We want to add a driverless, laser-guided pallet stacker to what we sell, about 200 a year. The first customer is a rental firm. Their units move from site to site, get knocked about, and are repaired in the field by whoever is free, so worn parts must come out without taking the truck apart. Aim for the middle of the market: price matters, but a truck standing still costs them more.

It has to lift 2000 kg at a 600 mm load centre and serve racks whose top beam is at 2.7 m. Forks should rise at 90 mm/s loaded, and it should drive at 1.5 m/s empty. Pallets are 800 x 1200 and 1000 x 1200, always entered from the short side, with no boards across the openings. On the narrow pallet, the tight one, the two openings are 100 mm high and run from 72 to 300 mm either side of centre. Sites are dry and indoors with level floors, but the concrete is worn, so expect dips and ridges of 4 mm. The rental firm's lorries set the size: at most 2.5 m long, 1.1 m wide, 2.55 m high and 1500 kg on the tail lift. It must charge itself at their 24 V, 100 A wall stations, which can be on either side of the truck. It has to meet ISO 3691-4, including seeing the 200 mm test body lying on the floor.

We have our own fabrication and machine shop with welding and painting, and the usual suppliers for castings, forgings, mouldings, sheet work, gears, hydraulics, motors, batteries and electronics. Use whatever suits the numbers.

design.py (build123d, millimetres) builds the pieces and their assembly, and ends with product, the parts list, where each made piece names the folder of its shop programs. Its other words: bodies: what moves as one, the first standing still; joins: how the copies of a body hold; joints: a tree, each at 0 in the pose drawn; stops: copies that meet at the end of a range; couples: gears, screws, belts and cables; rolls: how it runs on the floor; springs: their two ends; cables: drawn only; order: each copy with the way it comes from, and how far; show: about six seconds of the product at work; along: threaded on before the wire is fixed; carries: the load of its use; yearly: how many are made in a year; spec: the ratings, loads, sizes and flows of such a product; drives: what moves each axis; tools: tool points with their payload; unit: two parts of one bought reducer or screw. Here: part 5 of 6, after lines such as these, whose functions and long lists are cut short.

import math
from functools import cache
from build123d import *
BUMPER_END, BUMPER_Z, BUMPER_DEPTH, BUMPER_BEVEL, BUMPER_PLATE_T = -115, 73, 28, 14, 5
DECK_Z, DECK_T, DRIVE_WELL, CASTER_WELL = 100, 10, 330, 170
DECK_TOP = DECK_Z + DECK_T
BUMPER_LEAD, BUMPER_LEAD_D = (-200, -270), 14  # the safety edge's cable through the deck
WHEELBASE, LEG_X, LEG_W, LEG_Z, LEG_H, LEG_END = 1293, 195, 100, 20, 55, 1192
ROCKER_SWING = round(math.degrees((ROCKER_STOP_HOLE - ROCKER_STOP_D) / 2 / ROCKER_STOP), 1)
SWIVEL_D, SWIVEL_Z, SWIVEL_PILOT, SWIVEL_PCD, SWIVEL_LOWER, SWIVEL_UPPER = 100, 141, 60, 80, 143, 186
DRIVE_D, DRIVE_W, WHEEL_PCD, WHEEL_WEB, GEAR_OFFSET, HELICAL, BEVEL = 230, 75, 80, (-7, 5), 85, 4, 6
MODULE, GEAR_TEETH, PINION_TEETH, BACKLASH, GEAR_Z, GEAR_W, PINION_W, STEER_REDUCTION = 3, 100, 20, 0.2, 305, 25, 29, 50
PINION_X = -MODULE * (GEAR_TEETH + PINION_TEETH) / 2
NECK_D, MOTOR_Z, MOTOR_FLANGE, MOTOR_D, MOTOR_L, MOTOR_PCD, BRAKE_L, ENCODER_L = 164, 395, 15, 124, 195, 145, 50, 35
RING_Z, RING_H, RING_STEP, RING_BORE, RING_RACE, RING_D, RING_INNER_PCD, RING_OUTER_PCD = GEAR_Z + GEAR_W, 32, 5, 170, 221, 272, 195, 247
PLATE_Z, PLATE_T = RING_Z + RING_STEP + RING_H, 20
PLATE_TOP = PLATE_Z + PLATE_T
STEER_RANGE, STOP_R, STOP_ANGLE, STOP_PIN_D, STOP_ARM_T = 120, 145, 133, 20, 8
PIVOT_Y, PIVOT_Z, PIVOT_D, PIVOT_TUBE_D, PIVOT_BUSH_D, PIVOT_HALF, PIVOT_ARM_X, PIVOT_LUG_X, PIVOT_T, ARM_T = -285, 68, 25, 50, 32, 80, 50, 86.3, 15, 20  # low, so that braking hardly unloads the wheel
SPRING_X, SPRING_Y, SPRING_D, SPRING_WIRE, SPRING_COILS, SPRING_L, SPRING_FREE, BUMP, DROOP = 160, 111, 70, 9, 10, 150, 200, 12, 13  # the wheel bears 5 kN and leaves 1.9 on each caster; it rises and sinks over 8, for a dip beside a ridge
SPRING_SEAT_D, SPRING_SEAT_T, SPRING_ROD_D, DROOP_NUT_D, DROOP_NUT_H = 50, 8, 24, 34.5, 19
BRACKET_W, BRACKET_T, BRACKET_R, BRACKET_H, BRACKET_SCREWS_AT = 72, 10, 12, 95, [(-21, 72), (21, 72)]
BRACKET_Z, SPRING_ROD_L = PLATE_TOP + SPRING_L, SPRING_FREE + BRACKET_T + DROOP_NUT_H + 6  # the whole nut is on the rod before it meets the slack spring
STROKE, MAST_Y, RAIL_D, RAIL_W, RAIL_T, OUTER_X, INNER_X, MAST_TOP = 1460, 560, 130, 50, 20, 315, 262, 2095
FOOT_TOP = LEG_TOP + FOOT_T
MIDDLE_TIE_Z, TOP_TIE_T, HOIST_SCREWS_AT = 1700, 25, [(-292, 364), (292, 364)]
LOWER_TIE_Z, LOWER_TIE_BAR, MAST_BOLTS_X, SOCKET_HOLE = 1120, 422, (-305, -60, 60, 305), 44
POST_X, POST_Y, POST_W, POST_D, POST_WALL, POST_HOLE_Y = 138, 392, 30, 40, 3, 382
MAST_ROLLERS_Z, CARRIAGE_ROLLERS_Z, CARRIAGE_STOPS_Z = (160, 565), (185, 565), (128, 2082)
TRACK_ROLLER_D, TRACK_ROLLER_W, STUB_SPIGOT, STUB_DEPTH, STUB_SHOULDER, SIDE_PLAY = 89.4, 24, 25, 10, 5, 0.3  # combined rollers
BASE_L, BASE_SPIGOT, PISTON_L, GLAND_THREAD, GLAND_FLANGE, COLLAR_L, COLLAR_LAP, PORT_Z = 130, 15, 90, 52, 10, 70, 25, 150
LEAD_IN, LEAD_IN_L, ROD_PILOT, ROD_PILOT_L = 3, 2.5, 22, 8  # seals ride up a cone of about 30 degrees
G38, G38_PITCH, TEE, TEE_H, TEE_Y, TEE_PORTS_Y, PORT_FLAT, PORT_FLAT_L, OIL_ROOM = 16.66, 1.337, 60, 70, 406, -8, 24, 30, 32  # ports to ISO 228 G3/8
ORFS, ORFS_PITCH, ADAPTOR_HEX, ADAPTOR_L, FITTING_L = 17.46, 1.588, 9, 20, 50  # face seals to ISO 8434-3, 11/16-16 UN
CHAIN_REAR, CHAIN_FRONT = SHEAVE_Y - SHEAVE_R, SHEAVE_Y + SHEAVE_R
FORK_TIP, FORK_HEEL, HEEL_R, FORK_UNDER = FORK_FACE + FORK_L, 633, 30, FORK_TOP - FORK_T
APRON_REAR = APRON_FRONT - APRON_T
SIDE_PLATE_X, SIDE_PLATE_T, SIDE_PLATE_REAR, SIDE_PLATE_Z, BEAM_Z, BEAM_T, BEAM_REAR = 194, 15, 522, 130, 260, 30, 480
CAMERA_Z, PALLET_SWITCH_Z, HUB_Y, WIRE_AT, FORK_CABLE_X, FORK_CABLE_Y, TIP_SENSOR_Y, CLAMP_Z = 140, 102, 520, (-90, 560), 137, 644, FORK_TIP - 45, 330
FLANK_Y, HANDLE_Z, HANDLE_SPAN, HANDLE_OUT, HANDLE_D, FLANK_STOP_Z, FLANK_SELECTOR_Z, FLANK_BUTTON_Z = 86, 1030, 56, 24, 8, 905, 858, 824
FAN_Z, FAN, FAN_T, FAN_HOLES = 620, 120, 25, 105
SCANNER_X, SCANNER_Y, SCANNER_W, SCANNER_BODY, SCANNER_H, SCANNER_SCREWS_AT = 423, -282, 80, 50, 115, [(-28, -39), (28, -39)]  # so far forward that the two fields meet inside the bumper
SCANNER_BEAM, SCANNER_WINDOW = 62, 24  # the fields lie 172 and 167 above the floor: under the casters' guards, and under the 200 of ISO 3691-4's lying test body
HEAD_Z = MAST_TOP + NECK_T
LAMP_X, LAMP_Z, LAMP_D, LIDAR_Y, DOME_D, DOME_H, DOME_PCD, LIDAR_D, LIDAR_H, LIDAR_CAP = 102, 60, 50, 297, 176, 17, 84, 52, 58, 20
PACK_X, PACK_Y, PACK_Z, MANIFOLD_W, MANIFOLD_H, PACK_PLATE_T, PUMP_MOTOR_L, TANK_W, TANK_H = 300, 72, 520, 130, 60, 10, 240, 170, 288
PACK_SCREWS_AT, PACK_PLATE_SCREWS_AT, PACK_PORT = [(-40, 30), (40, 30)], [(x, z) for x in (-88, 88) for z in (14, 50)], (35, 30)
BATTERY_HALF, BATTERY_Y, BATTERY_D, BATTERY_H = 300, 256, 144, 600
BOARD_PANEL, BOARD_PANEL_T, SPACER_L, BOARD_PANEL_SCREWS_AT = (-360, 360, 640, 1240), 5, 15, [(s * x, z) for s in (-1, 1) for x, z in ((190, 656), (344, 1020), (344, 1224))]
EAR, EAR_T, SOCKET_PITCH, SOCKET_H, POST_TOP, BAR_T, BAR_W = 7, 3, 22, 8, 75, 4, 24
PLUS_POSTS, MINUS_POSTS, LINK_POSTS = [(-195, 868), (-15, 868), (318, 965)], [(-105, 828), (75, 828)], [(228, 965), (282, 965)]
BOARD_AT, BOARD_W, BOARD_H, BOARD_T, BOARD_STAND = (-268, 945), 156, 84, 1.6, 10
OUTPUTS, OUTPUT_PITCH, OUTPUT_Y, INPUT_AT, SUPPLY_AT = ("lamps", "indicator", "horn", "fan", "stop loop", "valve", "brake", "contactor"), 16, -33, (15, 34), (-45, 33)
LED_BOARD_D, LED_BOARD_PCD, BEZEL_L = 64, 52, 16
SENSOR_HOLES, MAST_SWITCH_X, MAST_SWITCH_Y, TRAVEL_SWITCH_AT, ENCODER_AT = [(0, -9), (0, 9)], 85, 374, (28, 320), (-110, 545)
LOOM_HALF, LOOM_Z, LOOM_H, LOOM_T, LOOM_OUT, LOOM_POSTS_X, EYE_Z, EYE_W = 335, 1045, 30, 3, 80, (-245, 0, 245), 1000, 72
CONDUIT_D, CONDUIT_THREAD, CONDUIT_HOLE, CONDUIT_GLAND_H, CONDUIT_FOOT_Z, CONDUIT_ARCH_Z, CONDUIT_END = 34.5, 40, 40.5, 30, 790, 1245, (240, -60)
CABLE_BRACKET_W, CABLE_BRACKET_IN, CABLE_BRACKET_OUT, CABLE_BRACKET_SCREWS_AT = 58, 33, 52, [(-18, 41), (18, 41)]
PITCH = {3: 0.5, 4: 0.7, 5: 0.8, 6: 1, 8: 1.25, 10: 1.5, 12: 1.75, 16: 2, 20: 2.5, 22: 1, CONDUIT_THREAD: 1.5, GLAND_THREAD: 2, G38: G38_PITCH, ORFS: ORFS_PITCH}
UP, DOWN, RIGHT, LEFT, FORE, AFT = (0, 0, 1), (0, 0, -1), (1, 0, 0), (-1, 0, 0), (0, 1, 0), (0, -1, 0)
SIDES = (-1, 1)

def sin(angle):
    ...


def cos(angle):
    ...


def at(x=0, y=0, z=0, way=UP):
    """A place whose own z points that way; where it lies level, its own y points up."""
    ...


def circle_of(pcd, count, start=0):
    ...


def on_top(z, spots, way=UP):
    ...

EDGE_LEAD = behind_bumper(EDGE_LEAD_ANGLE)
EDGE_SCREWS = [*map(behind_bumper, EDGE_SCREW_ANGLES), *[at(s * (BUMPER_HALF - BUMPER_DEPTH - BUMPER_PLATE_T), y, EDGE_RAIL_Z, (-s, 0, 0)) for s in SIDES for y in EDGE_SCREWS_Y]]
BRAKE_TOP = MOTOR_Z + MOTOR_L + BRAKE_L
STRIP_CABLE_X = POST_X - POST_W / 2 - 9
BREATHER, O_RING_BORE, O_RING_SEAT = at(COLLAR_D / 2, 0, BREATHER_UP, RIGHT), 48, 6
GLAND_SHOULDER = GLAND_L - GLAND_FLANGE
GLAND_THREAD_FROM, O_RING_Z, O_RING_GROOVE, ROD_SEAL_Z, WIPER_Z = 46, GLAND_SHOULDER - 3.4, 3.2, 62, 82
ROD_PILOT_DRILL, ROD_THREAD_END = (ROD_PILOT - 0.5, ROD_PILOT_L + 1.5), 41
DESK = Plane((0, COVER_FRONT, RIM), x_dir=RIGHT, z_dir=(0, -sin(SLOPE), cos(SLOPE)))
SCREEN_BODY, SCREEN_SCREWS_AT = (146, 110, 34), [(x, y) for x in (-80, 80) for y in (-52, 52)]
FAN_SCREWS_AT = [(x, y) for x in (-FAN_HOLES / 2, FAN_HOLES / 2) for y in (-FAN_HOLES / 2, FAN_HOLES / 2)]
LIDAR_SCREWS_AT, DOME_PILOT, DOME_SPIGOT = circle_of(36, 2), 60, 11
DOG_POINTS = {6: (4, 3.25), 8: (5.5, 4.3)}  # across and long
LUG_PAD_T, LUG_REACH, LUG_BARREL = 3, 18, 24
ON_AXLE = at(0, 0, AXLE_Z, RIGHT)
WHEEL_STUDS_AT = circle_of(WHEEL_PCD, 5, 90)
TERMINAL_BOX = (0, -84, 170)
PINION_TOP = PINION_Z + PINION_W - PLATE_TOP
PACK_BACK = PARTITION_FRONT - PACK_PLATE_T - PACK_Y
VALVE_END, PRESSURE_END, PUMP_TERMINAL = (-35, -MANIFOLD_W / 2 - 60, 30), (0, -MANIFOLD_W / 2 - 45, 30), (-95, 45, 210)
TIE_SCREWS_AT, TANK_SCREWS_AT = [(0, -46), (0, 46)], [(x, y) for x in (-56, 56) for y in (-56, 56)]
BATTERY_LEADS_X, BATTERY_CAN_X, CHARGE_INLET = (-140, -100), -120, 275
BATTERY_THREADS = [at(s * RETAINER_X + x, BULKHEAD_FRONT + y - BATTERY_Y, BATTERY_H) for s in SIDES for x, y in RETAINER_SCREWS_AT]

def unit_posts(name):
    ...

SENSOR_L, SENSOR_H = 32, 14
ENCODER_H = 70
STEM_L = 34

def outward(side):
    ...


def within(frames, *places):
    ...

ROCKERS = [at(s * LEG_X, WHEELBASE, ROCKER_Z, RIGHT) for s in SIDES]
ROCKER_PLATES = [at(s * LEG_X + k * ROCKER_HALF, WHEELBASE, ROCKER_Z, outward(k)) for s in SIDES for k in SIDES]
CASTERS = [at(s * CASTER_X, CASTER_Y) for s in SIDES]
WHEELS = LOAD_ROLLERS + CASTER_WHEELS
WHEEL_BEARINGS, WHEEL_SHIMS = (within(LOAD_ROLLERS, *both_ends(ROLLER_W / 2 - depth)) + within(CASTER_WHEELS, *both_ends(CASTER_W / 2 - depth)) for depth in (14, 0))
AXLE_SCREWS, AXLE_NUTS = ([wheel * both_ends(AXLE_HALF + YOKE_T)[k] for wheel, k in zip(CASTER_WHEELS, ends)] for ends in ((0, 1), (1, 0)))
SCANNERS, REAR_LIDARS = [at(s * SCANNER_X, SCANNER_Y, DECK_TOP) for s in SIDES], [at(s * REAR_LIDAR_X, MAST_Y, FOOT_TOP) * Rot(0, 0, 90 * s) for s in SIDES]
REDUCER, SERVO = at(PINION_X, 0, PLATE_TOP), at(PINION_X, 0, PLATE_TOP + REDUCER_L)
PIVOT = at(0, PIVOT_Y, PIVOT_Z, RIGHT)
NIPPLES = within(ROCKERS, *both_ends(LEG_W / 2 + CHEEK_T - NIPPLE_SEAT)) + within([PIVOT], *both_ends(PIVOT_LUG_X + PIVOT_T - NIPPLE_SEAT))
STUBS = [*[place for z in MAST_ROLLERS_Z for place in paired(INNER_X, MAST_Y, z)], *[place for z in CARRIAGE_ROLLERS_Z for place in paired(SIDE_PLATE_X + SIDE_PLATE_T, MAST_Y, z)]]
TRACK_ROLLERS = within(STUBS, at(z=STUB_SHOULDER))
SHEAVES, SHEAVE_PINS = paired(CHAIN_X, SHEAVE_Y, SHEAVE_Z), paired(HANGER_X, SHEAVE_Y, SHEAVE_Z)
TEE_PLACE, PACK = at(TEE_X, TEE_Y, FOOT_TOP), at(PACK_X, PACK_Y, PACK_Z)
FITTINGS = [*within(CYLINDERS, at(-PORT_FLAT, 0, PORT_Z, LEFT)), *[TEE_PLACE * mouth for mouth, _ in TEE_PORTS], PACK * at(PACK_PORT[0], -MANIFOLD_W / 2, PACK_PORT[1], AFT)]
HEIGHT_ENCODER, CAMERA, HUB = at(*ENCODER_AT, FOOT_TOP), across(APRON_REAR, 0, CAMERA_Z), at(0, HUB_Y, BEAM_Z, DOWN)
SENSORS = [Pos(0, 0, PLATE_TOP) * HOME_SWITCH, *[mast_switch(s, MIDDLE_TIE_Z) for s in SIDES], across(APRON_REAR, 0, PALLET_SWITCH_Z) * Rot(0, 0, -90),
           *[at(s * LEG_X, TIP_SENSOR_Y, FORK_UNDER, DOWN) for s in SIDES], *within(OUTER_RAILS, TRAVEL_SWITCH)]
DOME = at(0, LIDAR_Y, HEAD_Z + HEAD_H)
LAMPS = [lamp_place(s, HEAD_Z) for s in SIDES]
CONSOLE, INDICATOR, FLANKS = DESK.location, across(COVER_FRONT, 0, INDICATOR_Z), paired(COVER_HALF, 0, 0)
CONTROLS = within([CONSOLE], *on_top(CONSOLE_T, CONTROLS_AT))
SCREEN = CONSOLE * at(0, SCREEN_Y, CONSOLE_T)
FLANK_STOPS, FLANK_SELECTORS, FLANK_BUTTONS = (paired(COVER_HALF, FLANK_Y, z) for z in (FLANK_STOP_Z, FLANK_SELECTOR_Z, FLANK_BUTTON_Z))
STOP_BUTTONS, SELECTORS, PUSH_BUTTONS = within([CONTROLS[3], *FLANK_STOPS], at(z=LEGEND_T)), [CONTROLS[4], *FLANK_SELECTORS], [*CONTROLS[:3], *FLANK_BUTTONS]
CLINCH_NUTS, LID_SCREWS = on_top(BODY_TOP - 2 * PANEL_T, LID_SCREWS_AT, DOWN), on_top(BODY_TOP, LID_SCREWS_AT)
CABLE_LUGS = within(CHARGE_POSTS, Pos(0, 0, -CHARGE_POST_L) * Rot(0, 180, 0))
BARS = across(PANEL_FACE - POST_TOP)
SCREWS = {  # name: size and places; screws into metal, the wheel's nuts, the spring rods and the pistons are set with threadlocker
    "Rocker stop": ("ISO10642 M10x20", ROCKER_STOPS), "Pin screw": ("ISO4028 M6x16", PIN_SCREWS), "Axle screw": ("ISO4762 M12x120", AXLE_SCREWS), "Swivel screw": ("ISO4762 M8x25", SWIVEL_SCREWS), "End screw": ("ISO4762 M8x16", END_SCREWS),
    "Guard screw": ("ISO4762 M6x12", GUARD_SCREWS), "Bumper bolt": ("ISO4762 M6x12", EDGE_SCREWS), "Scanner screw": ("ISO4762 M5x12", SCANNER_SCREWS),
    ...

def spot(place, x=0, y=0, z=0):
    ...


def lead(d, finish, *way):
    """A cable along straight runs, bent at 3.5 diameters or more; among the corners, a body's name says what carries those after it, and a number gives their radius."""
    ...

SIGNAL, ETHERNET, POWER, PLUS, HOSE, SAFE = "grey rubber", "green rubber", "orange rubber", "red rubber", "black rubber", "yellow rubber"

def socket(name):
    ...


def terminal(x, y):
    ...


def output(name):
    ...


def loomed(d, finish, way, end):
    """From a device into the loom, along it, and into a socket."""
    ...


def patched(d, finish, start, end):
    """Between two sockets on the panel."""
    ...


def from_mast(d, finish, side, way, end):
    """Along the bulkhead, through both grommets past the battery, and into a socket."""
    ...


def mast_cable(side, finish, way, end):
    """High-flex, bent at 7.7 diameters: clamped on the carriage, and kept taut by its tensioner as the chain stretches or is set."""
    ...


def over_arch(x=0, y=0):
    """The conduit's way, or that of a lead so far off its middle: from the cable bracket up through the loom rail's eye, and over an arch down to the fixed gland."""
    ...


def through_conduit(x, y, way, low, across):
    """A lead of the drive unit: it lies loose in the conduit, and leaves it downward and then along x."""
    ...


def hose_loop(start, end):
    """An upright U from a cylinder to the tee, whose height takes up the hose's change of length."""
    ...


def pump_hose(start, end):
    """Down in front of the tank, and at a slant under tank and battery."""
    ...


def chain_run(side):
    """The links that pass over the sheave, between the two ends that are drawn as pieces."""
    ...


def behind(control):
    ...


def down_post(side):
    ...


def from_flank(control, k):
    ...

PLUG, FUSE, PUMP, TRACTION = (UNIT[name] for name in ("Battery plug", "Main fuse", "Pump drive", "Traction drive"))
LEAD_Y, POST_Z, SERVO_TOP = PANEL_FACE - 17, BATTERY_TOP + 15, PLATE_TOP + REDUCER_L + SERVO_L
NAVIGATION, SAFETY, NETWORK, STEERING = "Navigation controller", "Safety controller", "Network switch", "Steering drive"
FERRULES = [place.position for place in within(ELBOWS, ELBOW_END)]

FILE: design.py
# Supply rails
#   24 V power: battery (25.6 V, 200 Ah) - plug - 250 A fuse - 400 A main contactor - plus bar; back by the minus bar and the plug. 35 mm2.
#     traction drive, 78 A, 228 A peak: traction motor by three cores of 16 mm2; encoder and brake by their own leads; all are torsion-rated and twist in one conduit
#     pump drive, 160 A: pump motor by three cores of 35 mm2; while it runs, travel is held to creep speed, so the sum stays under 250 A
#     steering drive, 20 A, 40 A peak, by 2 x 4 mm2 from the traction drive's fused tap: steering motor by 3 x 2.5 mm2; its encoder and the home switch by their own leads
#   24 V auxiliary: from a 15 A fused tap behind the main fuse to the converter, and back to the minus bar. The console's selector switches the converter on,
#     and with it each drive's key lead, which keeps the drive's logic and encoder alive and precharges its capacitors before the contactor closes
#   24 V logic, 8 A, isolated, from the converter by two-core leads: navigation and safety controllers, network switch; screen and sensors are fed through their leads
#     output board, 5 A fuse, always fed: head lamps 0.2 A, indicator 0.02 A, horn 0.4 A, fan 0.2 A
#     its stop loop, through the safety controller's two relay contacts in series: contactor coil 0.5 A, brake 1.3 A, lowering valve 1.2 A;
#     each coil has a blocking diode and a 24 V clamp of its own, so the brake bites within 0.06 s of the loop's opening
#   charging, 100 A: each flank's two contacts, by brass posts and 25 mm2, to the battery's charge posts; they are dead until the battery's management sees a charger
# Signals
#   navigation controller: CAN to the drives and the battery; inputs for the console's buttons, pressure sensor and sensor hub; height and switches from the safety controller;
#     outputs to the board, the valve's by pulse width
#   network switch: navigation controller, wireless client, screen, navigation lidar, pallet camera
#   safety controller, on two channels: three stop buttons, safety edge, both corner scanners, both rear scanners, the safe channels of the traction and steering encoders,
#     two top switches, two travel-height switches and the tilt sensor; also the height encoder, the contactor's mirror contact, and the flanks' mode and reset switches.
#     It picks the scanners' fields by speed and steering angle, and allows only 0.3 m/s with the forks over 500, or forks first while a pallet hides the rear fields;
#     a pallet travels with the forks 350 to 500 up, and the rear scanners look under it. The drives' ramps are 0.6 m/s2 laden, and 0.25 with the forks over 500.
#     Where the truck leans over 2.5%, it takes the pump drive's torque off as the forks pass 500, and ends travel with them higher; lowering stays free.
#     While the speed changes, for 1.2 s at most from 0.3 m/s, the lean read before it holds: a ramp of 0.25 m/s2 alone would read as 0.25 / 9.81 = 2.5%.
#     A scanner trip brakes by the motor and then holds; a stop takes all three drives' torque off by their safe-torque-off leads and opens the stop loop:
#     the contactor cuts the drives a second time, the brake drops and the valve shuts, even if a switch on the board has failed. A welded contactor bars the restart
# Leads are tied to the plates that they pass and sleeved in the holes of mast and forks; those to a cover have a plug, and slack to set it down.
# Ties, sleeves, slack and the lugs on the panel aren't drawn
CABLES = [
    *[chain_run(s) for s in SIDES],
    hose_loop(FERRULES[0], FERRULES[2]), hose_loop(FERRULES[1], spot(FITTINGS[3], z=FITTING_L)), pump_hose(FERRULES[4], FERRULES[3]),
    lead(CONDUIT_D, "black plastic", *over_arch()),  # corrugated conduit NW29
    lead(1, "stainless steel", (*WIRE_AT, FOOT_TOP + ENCODER_H), "carriage", (*WIRE_AT, BEAM_Z - 14)),

    *[lead(12, colour, (x, BATTERY_Y + 30, POST_Z), (x, BATTERY_Y + 30, spot(PLUG, y=up).Z), (x, LEAD_Y, spot(PLUG, y=up).Z), spot(PLUG, -65, up, 17)) for x, up, colour in zip(BATTERY_LEADS_X, (15, -15), (PLUS, HOSE))],
    lead(12, PLUS, spot(PLUG, 65, 15, 17), spot(FUSE, -50, 0, 17)),
    lead(12, HOSE, spot(PLUG, 65, -15, 17), spot(PLUG, 175, -15, 17), spot(PUMP, 155, 38, 17), spot(PUMP, 100, 38, POST_TOP + BAR_T), spot(BARS, MINUS_POSTS[1][0] + BAR_W / 2, MINUS_POSTS[1][1], BAR_T)),
    *[lead(12, POWER, spot(PUMP, 75, -60 + up, 35), spot(PACK, PUMP_TERMINAL[0], PUMP_TERMINAL[1], PUMP_TERMINAL[2] + up)) for up in (-20, 0, 20)],
    lead(16, POWER, *through_conduit(0, -4, [spot(at(z=MOTOR_Z), *TERMINAL_BOX), (0, TERMINAL_BOX[1], 700), (0, -4, 725)], 880, -150), (-150, CONDUIT_END[1] - 4, 718), spot(TRACTION, 0, -72, 60)),
    *[loomed(6, SIGNAL, through_conduit(x, 7, [(x, 7, BRAKE_TOP + ENCODER_L)], low, across), socket(name)) for x, low, across, name in ((-7, 950, 293, "Traction drive"), (7, 960, 188, SAFETY))],
    loomed(6, SIGNAL, ["suspension", (PINION_X - 18, 0, SERVO_TOP), (PINION_X - 18, 0, 640), "frame", (PINION_X - 18, 0, 900)], socket(SAFETY)),
    *[lead(d, colour, "suspension", (PINION_X, y, SERVO_TOP), (PINION_X, y, z), "frame", ((end := socket(STEERING)).X, y, z), (end.X, y, end.Z), end) for d, colour, y, z in ((9, POWER, -10, 650), (6, SIGNAL, 10, 670))],
    lead(9, PLUS, start := socket("Traction drive"), (start.X, 30, start.Z), ((end := socket(STEERING)).X, 30, end.Z), end),
    *[lead(10, colour, start := spot(lug, 0, LUG_REACH, LUG_BARREL), (s * 370, start.Y, start.Z), (s * 370, start.Y, 900), (s * CHARGE_INLET, start.Y, 900), (s * CHARGE_INLET, start.Y, POST_Z))
      for lug, s, colour in zip(CABLE_LUGS, (-1, -1, 1, 1), (HOSE, PLUS, PLUS, HOSE))],

    patched(6, PLUS, socket("Main fuse"), socket("Converter")),
    loomed(6, HOSE, [spot(BARS, *MINUS_POSTS[0], BAR_T + out) for out in (8, 60)], socket("Converter")),
    *[patched(5, PLUS, socket("Converter"), socket(name)) for name in (NAVIGATION, SAFETY, NETWORK)],
    patched(5, PLUS, socket("Converter"), terminal(*SUPPLY_AT)),
    patched(5, PLUS, socket(SAFETY), output("stop loop")),
    *[patched(4, colour, socket(source), socket(name)) for name in ("Traction drive", "Pump drive", STEERING) for source, colour in (("Converter", PLUS), (SAFETY, SAFE))],
    patched(4, SAFE, socket("Main contactor"), socket(SAFETY)),
    loomed(4, SIGNAL, behind(SELECTORS[0]), socket("Converter")),
    *[patched(5, SIGNAL, socket(name), socket(NAVIGATION)) for name in ("Traction drive", "Pump drive", STEERING, SAFETY)],
    *[patched(5, ETHERNET, socket(name), socket(NETWORK)) for name in (NAVIGATION, "Wireless client")],
    *[patched(5, SIGNAL, socket(name), terminal(INPUT_AT[0] + x, INPUT_AT[1])) for name, x in ((SAFETY, -5), (NAVIGATION, 5))],
    patched(4, SIGNAL, socket("Main contactor"), output("contactor")),
    patched(4, SIGNAL, socket("Horn"), output("horn")),
    loomed(5, SIGNAL, [(BATTERY_CAN_X, BATTERY_Y - 20, POST_Z), (BATTERY_CAN_X, BATTERY_Y - 20, 945), (BATTERY_CAN_X, 62, 945)], socket(NAVIGATION)),
    loomed(5, SIGNAL, through_conduit(0, 10, [(45, 10, BRAKE_TOP), (45, 10, 720), (0, 10, 720)], 940, 172), output("brake")),
    loomed(4, SIGNAL, ["suspension", (STOP_R + SENSOR_L / 2, 0, PLATE_TOP + 7), (195, 0, PLATE_TOP + 7), "frame", (195, 0, 600)], socket(STEERING)),
    loomed(5, SIGNAL, [spot(PACK, *VALVE_END), spot(PACK, *VALVE_END) + Vector(0, -30, 0), spot(PACK, *VALVE_END) + Vector(22, -30, 120)], output("valve")),
    loomed(4, SIGNAL, [spot(PACK, *PRESSURE_END), spot(PACK, *PRESSURE_END) + Vector(0, -25, 0)], socket(NAVIGATION)),
    loomed(4, SIGNAL, [(-420, FLANK_Y, FAN_Z + FAN / 2), (-420, FLANK_Y, 720), (-358, 40, 760)], output("fan")),
    loomed(4, SIGNAL, [spot(INDICATOR, 0, -14, -BEZEL_L - BOARD_T), spot(INDICATOR, 0, -14, -60), spot(INDICATOR, 60, -14, -60)], output("indicator")),

    loomed(5, SIGNAL, [spot(EDGE_LEAD, z=-BUMPER_PLATE_T), spot(EDGE_LEAD, z=25), (BUMPER_LEAD[0], -300, DECK_Z - 25), (*BUMPER_LEAD, DECK_Z - 25), (*BUMPER_LEAD, DECK_TOP + 25),
                       (-275, -170, DECK_TOP + 25), (-275, 30, DECK_TOP + 25)], socket(SAFETY)),
    *[loomed(6, SIGNAL, [spot(place, -s * 30, 42, 35), spot(place, -s * 30, 100, 35)], socket(SAFETY)) for s, place in zip(SIDES, SCANNERS)],
    loomed(5, SIGNAL, behind(STOP_BUTTONS[0]), socket(SAFETY)),
    *[loomed(4, SIGNAL, behind(place), socket(NAVIGATION)) for place in CONTROLS[:3] + CONTROLS[5:]],
    loomed(5, ETHERNET, [spot(SCREEN, 50, 0, -SCREEN_BODY[2]), spot(SCREEN, 50, 0, -SCREEN_BODY[2] - 30)], socket(NETWORK)),
    *[loomed(4, SIGNAL, from_flank(place, k), socket(SAFETY)) for k, places in enumerate((STOP_BUTTONS[1:], FLANK_SELECTORS, FLANK_BUTTONS)) for place in places],

    from_mast(6, ETHERNET, -1, [spot(DOME, z=DOME_H), (0, LIDAR_Y, HEAD_Z + 40), *down_post(-1)], socket(NETWORK)),
    from_mast(5, SIGNAL, 1, [*behind(LAMPS[1]), (POST_X - 25, 335, HEAD_Z + 40), *down_post(1)], output("lamps")),
    lead(4, SIGNAL, *behind(LAMPS[0]), spot(LAMPS[1], -5, 0, -STEM_L - 24), spot(LAMPS[1], -5, 0, -STEM_L)),
    *[from_mast(4, SIGNAL, s, [spot(place, 0, -SENSOR_L / 2, 7), (s * STRIP_CABLE_X, MAST_SWITCH_Y, MIDDLE_TIE_Z - 7), (s * STRIP_CABLE_X, POST_HOLE_Y, 1600), (s * STRIP_CABLE_X, POST_HOLE_Y, LOWER_TIE_Z)], socket(SAFETY))
      for s, place in zip(SIDES, SENSORS[1:3])],
    *[from_mast(4, SIGNAL, s, [start := spot(place, 0, SENSOR_L / 2, 7), (start.X, start.Y, 370), (start.X, 392, 370)], socket(SAFETY)) for s, place in zip(SIDES, SENSORS[6:])],
    from_mast(5, SIGNAL, -1, [spot(HEIGHT_ENCODER, 0, -30, 25), (ENCODER_AT[0], 392, FOOT_TOP + 25)], socket(SAFETY)),
    *[from_mast(6, SIGNAL, s, [start := spot(place, -s * SCANNER_W / 2, -5, 25), (start.X, 402, start.Z)], socket(SAFETY)) for s, place in zip(SIDES, REAR_LIDARS)],
    mast_cable(-1, HOSE, [spot(CAMERA, -44, 0, 16), spot(CAMERA, -92, 0, 16), (-92, APRON_REAR - 16, 215), (-92, 610, 215), (-150, 590, 215)], socket(NETWORK)),
    mast_cable(1, HOSE, [spot(HUB, 50, -10, 18), (85, HUB_Y + 10, BEAM_Z - 18), (115, CHAIN_FRONT + 33, 215)], socket(NAVIGATION)),
    lead(4, SIGNAL, "carriage", spot(SENSORS[3], 0, SENSOR_L / 2, 7), (92, APRON_REAR - 7, PALLET_SWITCH_Z), (92, APRON_REAR - 7, 240), (92, 620, 240), (25, 620, 240), (25, HUB_Y + 18, 240)),
    *[lead(4, SIGNAL, "carriage", (s * LEG_X, TIP_SENSOR_Y - SENSOR_L / 2, FORK_UNDER - 7), (s * LEG_X, 1640, FORK_UNDER - 4), (s * FORK_CABLE_X, 1560, FORK_UNDER - 4), (s * FORK_CABLE_X, FORK_CABLE_Y, FORK_UNDER - 4),
           (s * FORK_CABLE_X, FORK_CABLE_Y, 200), (s * FORK_CABLE_X, 600, 245), (s * 40, 600, 245), (s * 40, HUB_Y + 18, 245)) for s in SIDES],
    patched(5, SIGNAL, socket("Tilt sensor"), socket(SAFETY))]


# ---------------------------------------------------------------- the product

def one(name, *numbers):
    return [f"{name}-{k}" for k in numbers or [1]]


def some(name, first, last=None):
    """Copies first to last, or the first so many."""
    return one(name, *(range(first, last + 1) if last else range(1, first + 1)))


def every(name):
    return some(name, len(SCREWS[name][1]))


def the(*names, k=1):
    return [f"{name}-{k}" for name in names]


def made(material, finish, *names, **more):
    return {name: {"folder": name.lower().replace(" ", "_"), "material": material, "finish": finish, **more} for name in names}


def bought(title, material=None, **parts):
    """The parts of one bought unit, each with its finish, grams and threads."""
    keys = ("finish", "grams", "threads")
    return {name.replace("_", " "): {"bought": title, **({"material": material} if material else {}), **dict(zip(keys, facts))} for name, facts in parts.items()}


def threads(d, length, *mouths, male=False):
    """Threads that run in from each mouth, against its z."""
    return [{"male": male, "d": d, "pitch": PITCH[d], "from": list(mouth.position), "to": list(spot(mouth, z=-length))} for mouth in mouths]


def unit(name, title, finish, grams):
    posts = threads(8, 16, *on_top(POST_TOP, unit_posts(name)))
    return bought(title, **{name: (finish, grams, posts) if posts else (finish, grams)})


S355, S235, BLACK, CHARCOAL, SILVER, YELLOW = "structural steel S355", "mild steel S235", "#1d2124 paint", "#2b3134 paint", "#9fadb8 paint", "#c9b520"
STEM, PORT = threads(22, 22, at(), male=True), threads(G38, 12, at(), male=True) + threads(ORFS, ADAPTOR_L - ADAPTOR_HEX, at(z=ADAPTOR_L), male=True)

PIECES = {
    **made(S355, CHARCOAL, "Deck", "Skirt", "Bulkhead", "Partition", "Side wall", "Cover lug", "Leg", "Leg packer", "Leg cheek", "Leg toe", "Pivot lug", "Bumper plate", "Retainer lug"),
    **made(S235, CHARCOAL, "Battery tray", "Caster bridge", "Spring bracket", "Battery retainer", "Pack plate", "Head neck", "Head pillar"),
    **made(S355, CHARCOAL, "Caster yoke", "Kingpin", "Drive plate", "Pivot arm", "Pivot tube"),
    **made(S355, BLACK, "Mast foot", "Lower tie", "Middle tie", "Top tie", "Cylinder lug", "Inner tie", "Head tie", "Rod seat", "Sheave hanger", "Sheave cheek",
           "Apron", "Fork top", "Fork nose", "Carriage side", "Anchor beam", "Carriage bar"),
    **made(S355, BLACK, "Outer rail", "Inner rail"),
    **made("wear steel 450 HB", BLACK, "Fork bar"),
    **made(S235, BLACK, "Tower post", "Cable rail", "Cable guard"),
    **made(S355, CHARCOAL, "Cylinder base", "Cylinder tube"),
    **made(S355, CHARCOAL, "Cylinder collar", threads=threads(GLAND_THREAD, COLLAR_L - COLLAR_LAP - O_RING_SEAT, at(z=COLLAR_L - O_RING_SEAT))),
    **made("ductile iron", "blackened steel", "Cylinder gland", threads=threads(GLAND_THREAD, GLAND_SHOULDER - 5 - GLAND_THREAD_FROM, at(z=GLAND_SHOULDER - 5), male=True)),
    **made("steel C45", "steel", "Piston", threads=threads(20, 23, at(z=PISTON_L + ROD_PILOT_L + 28), male=True)),
    **made("steel C45", "chrome", "Piston rod", threads=threads(20, ROD_THREAD_END - ROD_PILOT_L - 2, at(z=ROD_PILOT_L + 2, way=DOWN))),
    **made(S355, "zinc steel", "Rocker plate", "Stop arm", "End washer", "Spring seat", "Roller hub", "Caster hub"),
    **made("steel C45", "zinc steel", "Roller axle", "Wheel axle", "Swivel housing", "Sheave spacer", "Sheave sleeve", "Tee block"),
    **made("steel C45", "zinc steel", "Spring rod", threads=threads(16, PLATE_T + SPRING_SEAT_T - 4, at(z=SPRING_SEAT_T - 4), male=True)),
    **made("alloy steel 42CrMo4", "blackened steel", "Rocker pin", "Pivot pin", "Sheave pin", "Chain anchor", "Steering gear", "Steering pinion"),
    **made("steel C45", "blackened steel", "Sheave"),
    **made("phosphor bronze", "bronze", "Rocker bush", "Pivot bush"),
    **made("spring steel", "red paint", "Drive spring"),
    **made("TPU", f"{YELLOW} plastic", "Roller tyre", "Caster tyre"),
    **made("ABS", f"{YELLOW} plastic", "Caster guard"),
    **made("phenolic laminate", "#0c8a32 plastic", "Charge block"),
    **made("copper", "nickel", "Charge contact", "Plus bar", "Minus bar", "Fuse link"),
    **made("brass C360", "nickel", "Charge post"),
    **made("ABS", SILVER, "Front cover"),
    **made("ABS", "#25292b plastic", "Console"),
    **made("steel DC01", SILVER, "Left panel", "Right panel", "Lid"),
    **made("steel DC01", CHARCOAL, "Head floor", "Head front", "Head back", "Head lid"),
    **made("aluminium 6061-T6", "black paint", "Lidar dome", "Indicator bezel"),
    **made("steel DC01", "zinc steel", "Loom rail", "Cable bracket"),
    **made("aluminium 5052-H32", "aluminium", "Electrical panel"),
    **made("acrylic", "#4c93dc plastic", "Indicator lens"),
    **made("stainless steel 304", "stainless steel", "Handle"),
    **made("FR4", "green plastic", "Output board", "Indicator board"),

    **{name: {"bought": size} for name, (size, _) in SCREWS.items()},
    **{name: {"bought": size} for name, size in {
        "Anchor clip": "DIN6799 5", "Washer": "ISO7089 M16", "Steady nut": "ISO4035 M12",
        "Anchor nut": "ISO4032 M16", "Lock nut": "ISO4035 M16", "Contact nut": "ISO4032 M8", "Head nut": "ISO4032 M8", "Axle nut": "ISO7040 M12", "Clinch nut": "CLINCH M5", "Console insert": "INSERT M4x5",
        "Gland O-ring": "ORING 48x2.5", "Wheel bearing inner": "BEARING 6204", "Wheel bearing outer": "BEARING 6204", "Upper swivel inner": "BEARING 6204", "Upper swivel outer": "BEARING 6204",
        "Lower swivel inner": "BEARING 6205", "Lower swivel outer": "BEARING 6205"}.items()},
    **bought("motor through bolt M6 x 250, socket head", "steel", Tie_screw=("zinc steel", 55, threads(6, 24, at(z=-226), male=True))),
    **bought("hardened leaf chain anchor pin 5.95 x 28.6, headed and grooved", "steel", Anchor_pin=("blackened steel", 7)),
    **bought("dog point set screw ISO 4028 M6 x 16", "steel", Pin_screw=("blackened steel", 3, threads(6, 16 - DOG_POINTS[6][1], at(), male=True))),
    **bought("dog point set screw ISO 4028 M8 x 25", "steel", Pivot_screw=("blackened steel", 7, threads(8, 25 - DOG_POINTS[8][1], at(), male=True))),
    **bought("funnel grease nipple DIN 3405 A M6", "steel", Grease_nipple=("zinc steel", 2, threads(6, 6.5, at(), male=True))),
    **bought("heavy spring pin ISO 8752 20 x 50", "spring steel", Stop_pin=("blackened steel", 78)),
    **bought("self-locking flange nut DIN 6926 M16", "steel", Droop_nut=("zinc steel", 50, threads(16, DROOP_NUT_H, at(z=DROOP_NUT_H)))),
    **bought("shim ring DIN 988 20 x 28 x 1", "steel", Wheel_shim=("steel", 2)),
    **bought("shim rings DIN 988 20 x 28, a pack of 2 nominal, 0.5 to 3 to suit", "steel", Rocker_shim=("steel", 5)),
    **bought("shim rings DIN 988 25 x 35, a pack of 3 nominal, 0.5 to 6 to suit", "steel", Pivot_shim=("steel", 11)),
    **bought("slotted shims 50 x 50 for M16, a pack of 5 nominal, 1 to 9 to suit", "steel", Mast_shim=("zinc steel", 75)),
    **bought("heavy washer DIN 7349 17 x 40 x 6", "steel", Mast_washer=("zinc steel", 48)),
    **bought("conical spring washer DIN 6796 8.4 x 18 x 2, pressed flat", "spring steel", Lug_washer=("zinc steel", 3)),
    **bought("swivel gland M40 x 1.5 for conduit NW29, with a clamping insert for four leads", "PA6", Conduit_gland=("black plastic", 40, threads(CONDUIT_THREAD, 13, at(), male=True))),
    **bought("gland lock nut M40 x 1.5", "brass", Gland_nut=("nickel", 24, threads(CONDUIT_THREAD, 5, at(z=5)))),
    **bought("parallel key DIN 6885 6 x 6 x 22", "steel", Pinion_key=("steel", 6)),
    **bought("flange nut DIN 6923 M12", "steel", Wheel_nut=("brass", 20, threads(12, 12, at(z=12)))),
    **bought("ring nut M22 x 1", "brass", Ring_nut=("nickel", 6, threads(22, 4, at(z=4)))),
    **bought("hex standoff M3 x 10, male and female", "brass", Board_standoff=("brass", 2, threads(3, 5, at(), male=True) + threads(3, 7, at(z=BOARD_STAND)))),
    **bought("hex standoff M8 x 15, male and female", "steel", Panel_spacer=("zinc steel", 17, threads(8, 10, at(), male=True) + threads(8, 10, at(z=SPACER_L)))),
    **bought("hex standoff M6 x 80, male and female", "steel", Loom_post=("zinc steel", 53, threads(6, 8, at(), male=True) + threads(6, 12, at(z=LOOM_OUT)))),
    **bought("tubular cable lug 25 mm2 for M8, 90 degrees", "copper", Cable_lug=("nickel", 18)),
    **bought("spring cable tensioner M12, 40 N, 40 travel, with grip", "steel", Cable_tensioner=("zinc steel", 70, threads(12, 12, at(), male=True))),
    **bought("screw-in cable clamp M6 for 6.5", "steel", Cable_clamp=("zinc steel", 18, threads(6, 9, at(), male=True))),
    **bought("sintered breather filter M6", "brass", Breather=("brass", 5, threads(6, 6, at(), male=True))),
    **bought("sealed full-complement roller bearing for sheaves SL04 5006-PP, 30 x 55 x 34, 67 kN static", "steel", Sheave_bearing_inner=("steel", 140), Sheave_bearing_outer=("steel", 210)),
    **bought("weld-on hub of a combined mast roller 89.4, with adjustable side roller", "steel", Stub_axle=("steel", 350)),
    **bought("sealed full-complement roller bearing of a combined mast roller, 40 x 89.4 x 24", "steel", Track_roller_inner=("steel", 240), Track_roller_outer=("steel", 660)),
    **bought("sealed four-point slewing ring bearing 170 x 272, with centring bore and spigot", "steel", Slewing_inner=("steel", 3800), Slewing_outer=("steel", 4600, threads(10, 20, *on_top(RING_STEP + RING_H, circle_of(RING_OUTER_PCD, 6, 30))))),
    **bought("leaf chain BL544, 67 kN, fixed end", "steel", Lift_chain=("#5a6066 paint", 1000)),
    **bought("leaf chain BL544, 67 kN, carriage end", "steel", Chain_tail=("#5a6066 paint", 150)),
    **bought("energy chain 34 x 26 with end bracket", "PA6", Energy_chain=("#7c838a plastic", 450)),  # a fixed guide for the carriage cable's standing run; the sheave takes up the lift
    **bought("piston seal 45 x 37 x 6", "rubber NBR", Piston_seal=("blue rubber", 6)),
    **bought("rod seal 35 x 43 x 6", "rubber NBR", Rod_seal=("blue rubber", 4)),
    **bought("wiper ring 35 x 43 x 4", "rubber NBR", Rod_wiper=("black rubber", 3)),
    "Guide ring": {"bought": "split guide band 45 x 42 x 15", "material": "PTFE", "finish": "brown plastic", "grams": 6, "flexible": True},
    **bought("hose-burst valve G3/8 with captive seal, DIN 3852-E, to face seal 11/16-16", "steel", Burst_valve=("zinc steel", 60, PORT)),
    **bought("adaptor G3/8 with captive seal, DIN 3852-E, to face seal 11/16-16", "steel", Hose_fitting=("zinc steel", 50, PORT)),
    **bought("swaged hose end DN10 with swivel nut, face seal 11/16-16", "steel", Hose_end=("zinc steel", 60, threads(ORFS, ADAPTOR_L - ADAPTOR_HEX - 2, at(z=ADAPTOR_L)))),
    **bought("swaged hose end DN10, swept 90 degrees, with swivel nut, face seal 11/16-16", "steel", Hose_elbow=("zinc steel", 95, threads(ORFS, ADAPTOR_L - ADAPTOR_HEX - 2, at(z=ADAPTOR_L)))),
    **bought("grommet 50 for 12 plate", "rubber EPDM", Bulkhead_grommet=("black rubber", 8)),
    **bought("grommet 50 for 10 plate", "rubber EPDM", Partition_grommet=("black rubber", 7)),
    **bought("grommet 14 for 10 plate", "rubber EPDM", Deck_grommet=("black rubber", 2)),
    **bought("split oil-proof grommet 50 for 12 plate", "rubber NBR", Tee_grommet=("black rubber", 8)),
    **bought("grommet 50 for 3 plate", "rubber EPDM", Eye_grommet=("black rubber", 4)),
    **bought("split oil-proof grommet 50 for 10 plate", "rubber NBR", Hose_grommet=("black rubber", 7)),
    **bought("edge grommet strip 30 wide, cut to length", "rubber EPDM", Lead_grommet=("black rubber", 35)),
    **bought("headed compression sleeve M6, 9 x 4", "steel", Guard_sleeve=("zinc steel", 1)),
    **bought("headed compression sleeve M6, 9 x 3.3", "steel", Cover_sleeve=("zinc steel", 1)),
    **bought("vertical helical and bevel gearbox 24:1, in oil", Gearbox_case=("#39566e paint", 24000, threads(10, 18, *on_top(GEAR_Z, circle_of(RING_INNER_PCD, 6, 30))) + threads(8, 22, *on_top(MOTOR_Z, circle_of(MOTOR_PCD, 4, 45)))),
             Wheel_shaft=("steel", 3900, threads(12, 17, *on_top(WHEEL_WEB[0], WHEEL_STUDS_AT), male=True)), Layshaft=("steel", 3100), Input_shaft=("steel", 650)),
    **bought("polyurethane drive wheel 230 x 75, five holes on 80", Drive_wheel=("black rubber", 7500)),
    **bought("servo motor 24 V 1.55 kW 3100 rpm with 16 N m spring brake and safety-rated encoder", Traction_motor=("black paint", 3200), Traction_stator=("copper", 4800), Traction_rotor=("steel", 4200),
             Traction_brake=("zinc steel", 2900, threads(5, 10, *on_top(BRAKE_L, CABLE_BRACKET_SCREWS_AT))), Traction_encoder=("aluminium", 250)),
    **bought("servo motor 24 V 400 W 3000 rpm with safety-rated absolute encoder and 50:1 planetary reducer", Steering_motor=("black paint", 1100), Steering_rotor=("steel", 500), Steering_reducer=("aluminium", 2600),
             Steering_shaft=("steel", 950, threads(8, 18, at(z=PINION_TOP - PINION_W + 0.3, way=DOWN)))),
    **bought("AC pump motor 24 V 3 kW", Pump_motor=("black paint", 15000)),
    **bought("oil tank 8 l with breather, neck seal and brass inserts, filled", Oil_tank=("white plastic", 8000, threads(6, 14, *on_top(0, TANK_SCREWS_AT)))),
    **bought("hydraulic manifold: gear pump 3 cc, 180 bar, relief, check and proportional lowering valve 24 V, pressure sensor",
             Pump_manifold=("aluminium", 4500, threads(10, 22, *[at(x, PACK_BACK, z, FORE) for x, z in PACK_SCREWS_AT]) + threads(6, 15, *on_top(MANIFOLD_H, TIE_SCREWS_AT))
                            + threads(G38, 16, at(PACK_PORT[0], -MANIFOLD_W / 2, PACK_PORT[1], AFT)))),
    **bought("lithium iron phosphate battery 24 V 200 Ah with BMS protection and thermistors", Battery=("#30507c paint", 90000, threads(8, 16, *BATTERY_THREADS))),
    **unit("Steering drive", "servo drive 24 V 20 A, 60 A peak, CAN, safe torque off, key input with precharge", "black paint", 700),
    **unit("Traction drive", "servo drive 24 V 80 A, 250 A peak, CAN, safe torque off, key input with precharge, fused tap", "black plastic", 2800),
    **unit("Pump drive", "AC motor controller 24 V 250 A, CAN, safe torque off, key input with precharge", "black plastic", 2800),
    **unit("Battery plug", "battery connector pair 350 A, keyed", "red plastic", 450),
    **unit("Main fuse", "fuse 250 A in holder with 15 A fused tap", "black plastic", 250),
    **unit("Main contactor", "contactor 400 A with mirror contact, coil 24 V 12 W", "grey plastic", 1100),
    **unit("Converter", "isolated DC/DC converter 24 V to 24 V 200 W", "aluminium", 700),
    **unit("Navigation controller", "AGV navigation controller 24 V 30 W, 2 CAN, 4 Ethernet, 20 inputs, 18 outputs", "#33424f paint", 1600),
    **unit("Network switch", "Ethernet switch 24 V 8 ports with PoE", "#33424f paint", 450),
    **unit("Wireless client", "wireless client 24 V 5 W, PoE", "white plastic", 250),
    **unit("Safety controller", "two-channel safety controller 24 V 10 W with speed monitor", "yellow plastic", 800),
    **unit("Horn", "horn 24 V 10 W", "black plastic", 200),
    **unit("Tilt sensor", "two-channel tilt sensor 24 V 1 W, two axes, for upright mounting", "black plastic", 100),
    **bought("fan 24 V 5 W, 120 x 25", Fan=("black plastic", 160, threads(4, FAN_T, *on_top(FAN_T, FAN_SCREWS_AT)))),
    **bought("photoelectric proximity sensor 24 V, range set from 5 to 150 mm, block; front or side window to suit", Sensor=("black plastic", 25)),
    **bought("draw-wire encoder 24 V, 3 m", Height_encoder=("aluminium", 600)),
    **bought("wire eye M5", "steel", Wire_eye=("steel", 8, threads(5, 9, at(), male=True))),
    **bought("3D pallet camera 24 V 4 W", Pallet_camera=("aluminium", 150)),
    **bought("sensor junction box 24 V, 4 ports", Sensor_hub=("black plastic", 150)),
    **bought(f"safety laser scanner 24 V 4 W, 275 degrees, scan plane {SCANNER_BEAM} above its foot", Corner_scanner=("#23282b plastic", 550), Rear_lidar=("#23282b plastic", 550), Scanner_optics=("#0b0c0e plastic", 150)),
    **bought("navigation lidar 24 V 7 W, 360 degrees", Navigation_lidar=("#15181c plastic", 220, threads(4, 10, *on_top(0, LIDAR_SCREWS_AT, DOWN))), Lidar_cap=("#e0421c plastic", 40)),
    **bought("pressure-sensitive safety edge 24 V on its aluminium rail, bent to shape", Safety_edge=("#262b2e rubber", 1000),
             Edge_rail=("aluminium", 500, threads(6, 9, *within(EDGE_SCREWS, at(z=-BUMPER_PLATE_T))))),
    **bought("7 inch touchscreen 24 V 8 W", Touchscreen=("#36464f plastic", 600, threads(3, 6, *on_top(0, SCREEN_SCREWS_AT, DOWN))), Screen_glass=("#1a1e1c plastic", 60)),
    **bought("LED dome lamp 24 V 2 W, green", Head_lamp=("#38f5c0 plastic", 60, STEM)),
    **bought("emergency stop button 24 V, two channels", Stop_button=("#ee1c24 plastic", 60, STEM)),
    **bought("stop button legend ring 42", "PC", Stop_legend=("#d8d020 plastic", 4)),
    **bought("stop button shroud 60", "PC", Stop_shroud=("#ece6c0 plastic", 15)),
    **bought("selector switch 24 V, 22 mm", Selector=("black plastic", 35, STEM)),
    **bought("push button 24 V, 22 mm", Push_button=("stainless steel", 35, STEM)),
    **bought("lit push button 24 V, 22 mm, green", Start_button=("#22d898 plastic", 35, STEM))}


def axle(k):
    return f"Roller axle-{k}" if k < 5 else f"Wheel axle-{k - 4}"


def axle_set(k):
    """What stands still with the axle of wheel k."""
    return [axle(k), *[copy for name in ("Wheel bearing inner", "Wheel shim") for copy in some(name, 2 * k - 1, 2 * k)]]


def wheel_parts(k):
    return the("Roller hub", "Roller tyre", k=k) if k < 5 else the("Caster hub", "Caster tyre", k=k - 4)


def sensor_set(first, last):
    return some("Sensor", first, last) + some("Sensor screw", 2 * first - 1, 2 * last)


def two(*names):
    return [copy for name in names for copy in some(name, 2)]


HANDS = {1: "left", 2: "right"}
WHEEL_NAMES = {1: "left inner roller", 2: "left outer roller", 3: "right inner roller", 4: "right outer roller", 5: "left caster wheel", 6: "right caster wheel"}
GEARBOX = the("Gearbox case", "Wheel shaft", "Layshaft", "Input shaft")
TRACTION_MOTOR = the("Traction motor", "Traction stator", "Traction rotor", "Traction brake", "Traction encoder")
STEERING_MOTOR = the("Steering reducer", "Steering shaft", "Steering motor", "Steering rotor")

BODIES = {
    "frame": ["Deck-1"],
    **{f"{hand} rocker": [*some("Rocker plate", 2 * k - 1, 2 * k), *some("Rocker bush", 2 * k - 1, 2 * k), *axle_set(2 * k - 1), *axle_set(2 * k)] for k, hand in HANDS.items()},
    **{f"{hand} caster": [*the("Caster yoke", "Kingpin", "Lower swivel inner", "Upper swivel inner", "End washer", "End screw", "Axle screw", "Axle nut", k=k), *axle_set(k + 4)] for k, hand in HANDS.items()},
    **{name: wheel_parts(k) + some("Wheel bearing outer", 2 * k - 1, 2 * k) for k, name in WHEEL_NAMES.items()},
    "suspension": [*the("Drive plate", "Pivot tube", "Slewing outer", "Steering reducer", "Steering motor"), *two("Pivot arm", "Pivot bush", "Stop pin", "Spring rod", "Spring seat", "Droop nut"),
                   *every("Outer ring screw"), *every("Reducer screw"), *sensor_set(1, 1)],
    "steering": [*the("Gearbox case", "Steering gear", "Slewing inner", "Stop arm", "Traction motor", "Traction stator", "Traction brake", "Traction encoder", "Cable bracket", "Conduit gland", "Gland nut"),
                 *every("Inner ring screw"), *two("Motor screw", "Arm screw", "Cable bracket screw")],
    "drive wheel": [*the("Wheel shaft", "Drive wheel"), *some("Wheel nut", 5)],
    "layshaft": the("Layshaft"), "traction rotor": the("Input shaft", "Traction rotor"),
    "pinion": [*the("Steering shaft", "Steering pinion", "Pinion key"), *the("End washer", "End screw", k=3)], "steering rotor": the("Steering rotor"),
    "inner mast": ["Head tie-1", *two("Inner rail", "Inner tie", "Rod seat", "Rod screw", "Sheave hanger", "Sheave cheek", "Sheave pin", "Sheave spacer", "Sheave sleeve", "Sheave bearing inner", "Piston", "Piston rod", "Piston seal", "Guide ring"),
                   *some("Stub axle", 4), *some("Track roller inner", 4), *every("Stop screw"), *every("Sheave screw")],
    "carriage": [*the("Apron", "Anchor beam", "Carriage bar", "Pallet camera", "Sensor hub", "Wire eye"), *some("Fork bar", 4), *two("Fork top", "Fork nose", "Carriage side", "Chain tail", "Cable clamp"), *some("Stub axle", 5, 8), *some("Track roller inner", 5, 8),
                 *[copy for name in ("Chain anchor", "Anchor nut", "Lock nut", "Anchor pin", "Anchor clip") for copy in one(name, 3, 4)], *some("Lock nut", 7, 8), *some("Foot screw", 3, 6), *sensor_set(4, 6)],
    **{f"{hand} sheave": the("Sheave", "Sheave bearing outer", k=k) for k, hand in HANDS.items()},
    **{f"track roller {k}": one("Track roller outer", k) for k in range(1, 9)}}


def joined(how, copy, *others):
    return [[copy, other, how] for other in others]


def pairwise(how, first, second, count):
    return [[a, b, how] for a, b in zip(some(first, count), some(second, count))]


JOINS = [  # welds are MAG fillets, dressed flush under the side panels; the head is TIG welded; a combined roller's bearing and side roller go on its hub after welding and painting
    *joined("weld", "Deck-1", *the("Skirt", "Bulkhead", "Partition", "Bumper plate"), *two("Leg packer", "Caster bridge", "Pivot lug")),
    *joined("weld", "Skirt-1", *the("Bulkhead", "Partition"), *two("Side wall", "Caster bridge")),
    *joined("weld", "Bulkhead-1", "Battery tray-1", *two("Side wall", "Retainer lug")), *joined("weld", "Partition-1", "Battery tray-1", *two("Side wall")),
    *[join for k in HANDS for join in (
        *joined("weld", f"Side wall-{k}", *some("Cover lug", 3 * k - 2, 3 * k)), *joined("weld", f"Leg-{k}", f"Leg packer-{k}", *some("Leg cheek", 2 * k - 1, 2 * k)),
        *joined("weld", f"Leg toe-{k}", *some("Leg cheek", 2 * k - 1, 2 * k)), *joined("weld", f"Pivot arm-{k}", *the("Drive plate", "Pivot tube")),
        *joined("weld", f"Outer rail-{k}", *the("Mast foot", "Lower tie", "Middle tie", "Top tie"), f"Cylinder lug-{k}"), *joined("weld", f"Tower post-{k}", *the("Lower tie", "Middle tie", "Top tie")),
        *joined("weld", f"Inner rail-{k}", "Head tie-1", *two("Inner tie"), *one("Stub axle", k, k + 2)), *joined("weld", "Head tie-1", *the("Rod seat", "Sheave hanger", "Sheave cheek", k=k)),
        *joined("weld", f"Sheave cheek-{k}", *the("Inner rail", "Rod seat", k=k)),
        *joined("weld", "Middle tie-1", f"Cylinder lug-{k}"), *joined("weld", f"Cylinder tube-{k}", *the("Cylinder base", "Cylinder collar", k=k)),
        *joined("weld", f"Fork top-{k}", f"Fork nose-{k}", *some("Fork bar", 2 * k - 1, 2 * k)), *joined("weld", f"Fork nose-{k}", *some("Fork bar", 2 * k - 1, 2 * k)),
        *[join for n in (2 * k - 1, 2 * k) for join in joined("press", f"Roller axle-{n}", *some("Rocker plate", 2 * k - 1, 2 * k))],
        *joined("weld", f"Carriage side-{k}", *the("Apron", "Anchor beam", "Carriage bar"), *one("Stub axle", k + 4, k + 6)),
        *joined("press", f"Swivel housing-{k}", *the("Lower swivel outer", "Upper swivel outer", k=k)), *joined("press", f"Kingpin-{k}", *the("Lower swivel inner", "Upper swivel inner", k=k)))],
    ["Cable rail-1", "Tower post-1", "weld"], ["Cable guard-1", "Tower post-2", "weld"],
    *joined("weld", "Apron-1", *some("Fork bar", 4), "Carriage bar-1"), *joined("weld", "Carriage bar-1", *some("Fork bar", 4)), *joined("weld", "Anchor beam-1", *one("Fork bar", 2, 3)),
    *joined("weld", "Head floor-1", *the("Head front", "Head back"), *some("Head pillar", 4)), ["Head front-1", "Head back-1", "weld"],
    *pairwise("weld", "Caster yoke", "Kingpin", 2), *pairwise("overmould", "Roller tyre", "Roller hub", 4), *pairwise("overmould", "Caster tyre", "Caster hub", 2),
    *[join for k in WHEEL_NAMES for join in (*joined("press", wheel_parts(k)[0], *some("Wheel bearing outer", 2 * k - 1, 2 * k)), *joined("press", axle(k), *some("Wheel bearing inner", 2 * k - 1, 2 * k)))],
    *pairwise("press", "Rocker bush", "Rocker plate", 4), *pairwise("press", "Track roller inner", "Stub axle", 8),
    *pairwise("press", "Sheave bearing outer", "Sheave", 2), *joined("press", "Pivot tube-1", *two("Pivot bush")), *joined("press", "Drive plate-1", *two("Stop pin")),
    ["Traction rotor-1", "Input shaft-1", "press"],
    *joined("press", "Left panel-1", *some("Clinch nut", 3)), *joined("press", "Right panel-1", *some("Clinch nut", 4, 6)),
    *joined("press", "Console-1", *some("Console insert", 4)),  # set hot
    *joined("press", "Bulkhead-1", *two("Bulkhead grommet"), "Tee grommet-1"), *joined("press", "Partition-1", *two("Partition grommet"), *the("Hose grommet", "Lead grommet")), ["Deck-1", "Deck grommet-1", "press"], ["Loom rail-1", "Eye grommet-1", "press"],
    *joined("press", "Front cover-1", *some("Cover sleeve", 6)), *[join for k in HANDS for join in joined("press", f"Caster guard-{k}", *some("Guard sleeve", 2 * k - 1, 2 * k))],
    *joined("glue", "Indicator bezel-1", *the("Indicator lens", "Front cover"))]


def hinge(name, on, place, moves=None, **more):
    return {"name": name, "type": "hinge", "on": on, "moves": moves or name, "at": list(place.position), "axis": list(place.z_axis.direction), **more}


def swing(reach, z, rise):
    """The drive plate's turn that lifts a point, so far behind the springs and at that height, by so much."""
    y, z = SPRING_Y + reach - PIVOT_Y, z - PIVOT_Z
    return math.trunc(100 * math.degrees(math.asin((z + rise) / math.hypot(y, z)) - math.atan2(z, y))) / 100


SUSPENSION = [swing(DROOP_NUT_D / 2, BRACKET_Z + BRACKET_T + DROOP, -DROOP), swing(8, BRACKET_Z - BUMP, BUMP)]
JOINTS = [
    hinge("suspension", "frame", PIVOT, range=SUSPENSION),  # below 0 the wheel follows a dip in the floor
    hinge("steer", "suspension", at(z=RING_Z + RING_H / 2), "steering", range=[-STEER_RANGE, STEER_RANGE]),
    hinge("traction", "steering", ON_AXLE * at(z=80), "drive wheel"),
    hinge("layshaft", "steering", at(GEAR_OFFSET, 0, 225)), hinge("traction rotor", "steering", at(z=MOTOR_Z)),
    hinge("pinion", "suspension", REDUCER), hinge("steering rotor", "suspension", SERVO),
    {"name": "lift", "type": "slide", "on": "frame", "moves": "inner mast", "at": [0, MAST_Y, MAST_ROLLERS_Z[1]], "axis": UP, "range": [0, STROKE]},
    {"name": "carriage", "type": "slide", "on": "inner mast", "moves": "carriage", "at": [0, MAST_Y, CARRIAGE_ROLLERS_Z[1]], "axis": UP, "range": [0, STROKE]},
    *[hinge(f"{hand} rocker", "frame", ROCKERS[k - 1], range=[-ROCKER_SWING, ROCKER_SWING]) for k, hand in HANDS.items()],
    *[hinge(f"{hand} caster", "frame", CASTERS[k - 1] * at(z=SWIVEL_LOWER)) for k, hand in HANDS.items()],
    *[hinge(name, name.split()[0] + (" rocker" if k < 5 else " caster"), WHEELS[k - 1]) for k, name in WHEEL_NAMES.items()],
    *[hinge(f"{hand} sheave", "inner mast", at(*SHEAVES[k - 1].position, RIGHT)) for k, hand in HANDS.items()],
    *[hinge(f"track roller {k}", "inner mast" if k < 5 else "carriage", TRACK_ROLLERS[k - 1] * at(z=TRACK_ROLLER_W / 2)) for k in range(1, 9)]]


def put(names, way=None, travel=100, **more):
    return {"put": [names] if isinstance(names, str) else names, **({"from": list(way), "travel": travel} if way else {}), **more}


def axis_of(place, sign=1):
    return tuple(round(sign * v, 4) + 0 for v in place.z_axis.direction)


def fit(name, places, first=1, last=None, travel=40, sign=1):
    """Copies that each come along their own axis; those that come the same way go in together."""
    ways = {}
    for k in range(first, (last or len(places)) + 1):
        ways.setdefault(axis_of(places[k - 1], sign), []).append(f"{name}-{k}")
    return [put(names, way, travel) for way, names in ways.items()]


def drive_in(name, first=1, last=None):
    size, places = SCREWS[name]
    return fit(name, places, first, last, int(size.split("x")[1]) + 2)


def group(name, *steps):
    return {"group": name, "steps": list(steps)}


def bearing(name, k, way, travel=40):
    return put(the(f"{name} inner", f"{name} outer", k=k), way, travel)


def wheel_group(k):
    return group(f"wheel {k}", put(wheel_parts(k)[0]), put(wheel_parts(k)[1], RIGHT), bearing("Wheel bearing", 2 * k - 1, LEFT), put(axle(k), RIGHT),
                 bearing("Wheel bearing", 2 * k, RIGHT), *fit("Wheel shim", WHEEL_SHIMS, 2 * k - 1, 2 * k))


def rocker_steps(k):
    plates = [group(f"rocker plate {n}", put(f"Rocker plate-{n}"), *fit("Rocker bush", ROCKER_PLATES, n, n)) for n in (2 * k - 1, 2 * k)]
    return [*plates, wheel_group(2 * k - 1), wheel_group(2 * k),
            group(f"rocker {k}", put(f"@rocker plate {2 * k - 1}"), put(f"@wheel {2 * k - 1}", RIGHT), put(f"@wheel {2 * k}", RIGHT), put(f"@rocker plate {2 * k}", RIGHT)),
            put(f"@rocker {k}", UP), put(some("Rocker shim", 2 * k - 1, 2 * k), UP, 45), put(f"Rocker pin-{k}", outward(2 * k - 3), 140)]


def caster_steps(k):
    return [wheel_group(k + 4), group(f"swivel {k}", put(f"Swivel housing-{k}"), bearing("Lower swivel", k, DOWN)),
            group(f"caster {k}", put(f"Caster yoke-{k}"), put(f"Kingpin-{k}", UP), put(f"@swivel {k}", UP), bearing("Upper swivel", k, UP), put(f"End washer-{k}", UP, 30), *drive_in("End screw", k, k),
                  put(f"@wheel {k + 4}", DOWN, 120), *drive_in("Axle screw", k, k), *fit("Axle nut", AXLE_NUTS, k, k)),
            put(f"@caster {k}", DOWN, 230)]

def cylinder_steps(k):
    stretched = lambda *names: [put(copy, in_place="opened") for copy in the(*names, k=k)]
    return [group(f"piston {k}", put(f"Piston rod-{k}"), put(f"Piston-{k}", DOWN, 40), *stretched("Piston seal", "Guide ring")),
            group(f"gland {k}", put(f"Cylinder gland-{k}"), *stretched("Gland O-ring", "Rod seal", "Rod wiper")),
            group(f"cylinder {k}", put(f"Cylinder tube-{k}"), put(f"Cylinder base-{k}", DOWN, 30), put(f"Cylinder collar-{k}", UP, 40), put(f"@piston {k}", UP, 1700), put(f"@gland {k}", UP, 170)),
            put(f"@cylinder {k}", UP, 2050)]


def roller_steps(first, last):
    return [*fit("Stub axle", STUBS, first, last), *[bearing("Track roller", k, axis_of(STUBS[k - 1])) for k in range(first, last + 1)]]


def sheave_steps(k):
    side = 2 * k - 3
    return [group(f"sheave {k}", put(f"Sheave-{k}"), bearing("Sheave bearing", k, outward(-side)), put(f"Sheave spacer-{k}", outward(-side), 20), put(f"Sheave sleeve-{k}", outward(side), 30)),
            put(f"@sheave {k}", AFT, 130), put(f"Sheave pin-{k}", outward(-side), 120), *drive_in("Sheave screw", 2 * k - 1, 2 * k)]


def anchor_group(k):
    chain = f"Lift chain-{k}" if k < 3 else f"Chain tail-{k - 2}"
    return group(f"anchor {k}", put(f"Chain anchor-{k}"), put(f"Lock nut-{k + 4}", DOWN, 80), put(chain, UP, 30), put(f"Anchor pin-{k}", LEFT, 32), put(f"Anchor clip-{k}", DOWN, 12))


def flank_steps(k):
    out, inward, panel, pair = outward(2 * k - 3), outward(3 - 2 * k), ("Left panel-1", "Right panel-1")[k - 1], (2 * k - 1, 2 * k)
    fan = [put("Fan-1", RIGHT, 40), *drive_in("Fan screw")] if k == 1 else []
    return [group(f"flank {k}", put(panel), *fit("Clinch nut", CLINCH_NUTS, 3 * k - 2, 3 * k, 10), put(the("Handle", "Charge block", "Stop shroud", k=k), out, 30),
                  *drive_in("Handle screw", *pair), *drive_in("Charge block screw", *pair), put(some("Charge contact", *pair), out, 20),
                  *drive_in("Contact screw", *pair), put(some("Contact nut", *pair), inward, 25), put(some("Charge post", *pair), inward, 40), *drive_in("Post screw", *pair),
                  put(some("Cable lug", *pair), inward, 20), put(some("Lug washer", *pair), inward, 30), *drive_in("Lug screw", *pair),
                  put([*the("Stop button", "Selector", k=k + 1), f"Push button-{k + 3}"], out, 60), put(some("Ring nut", 3 * k + 4, 3 * k + 6), inward, 40), *fan),
            put(f"@flank {k}", out, 150)]


DESK_UP = tuple(round(v, 4) for v in DESK.z_dir)
ORDER = [
    put("Deck-1"), put([*two("Pivot lug"), "Bumper plate-1"], DOWN), put(two("Caster bridge"), UP), put("Skirt-1", UP), put("Partition-1", UP, 300), put("Battery tray-1", FORE, 200), put("Bulkhead-1", FORE), put(two("Retainer lug"), AFT, 40),
    *[step for k in HANDS for step in (
        put(f"Side wall-{k}", outward(2 * k - 3)), put(some("Cover lug", 3 * k - 2, 3 * k), AFT),
        group(f"leg {k}", put(f"Leg-{k}"), put(f"Leg packer-{k}", UP), put(f"Leg cheek-{2 * k - 1}", LEFT), put(f"Leg toe-{k}", RIGHT), put(f"Leg cheek-{2 * k}", RIGHT)), put(f"@leg {k}", DOWN))],
    *[step for k in HANDS for step in rocker_steps(k) + caster_steps(k)],
    *drive_in("Rocker stop"), *drive_in("Pin screw"), *fit("Grease nipple", NIPPLES, 1, 4, 14), *[step for k in range(1, 9) for step in drive_in("Swivel screw", k, k)],

    group("drive plate", put("Pivot tube-1"), put("Pivot arm-1", LEFT), put("Pivot arm-2", RIGHT), put("Drive plate-1", UP), put("Pivot bush-1", LEFT, 40), put("Pivot bush-2", RIGHT, 40), put(two("Stop pin"), UP, 30)),
    group("steering motor", put(STEERING_MOTOR), put("Pinion key-1", (cos(180 / PINION_TEETH), sin(180 / PINION_TEETH), 0), 20), put("Steering pinion-1", DOWN, 40), put("End washer-3", DOWN, 20), *drive_in("End screw", 3, 3)),
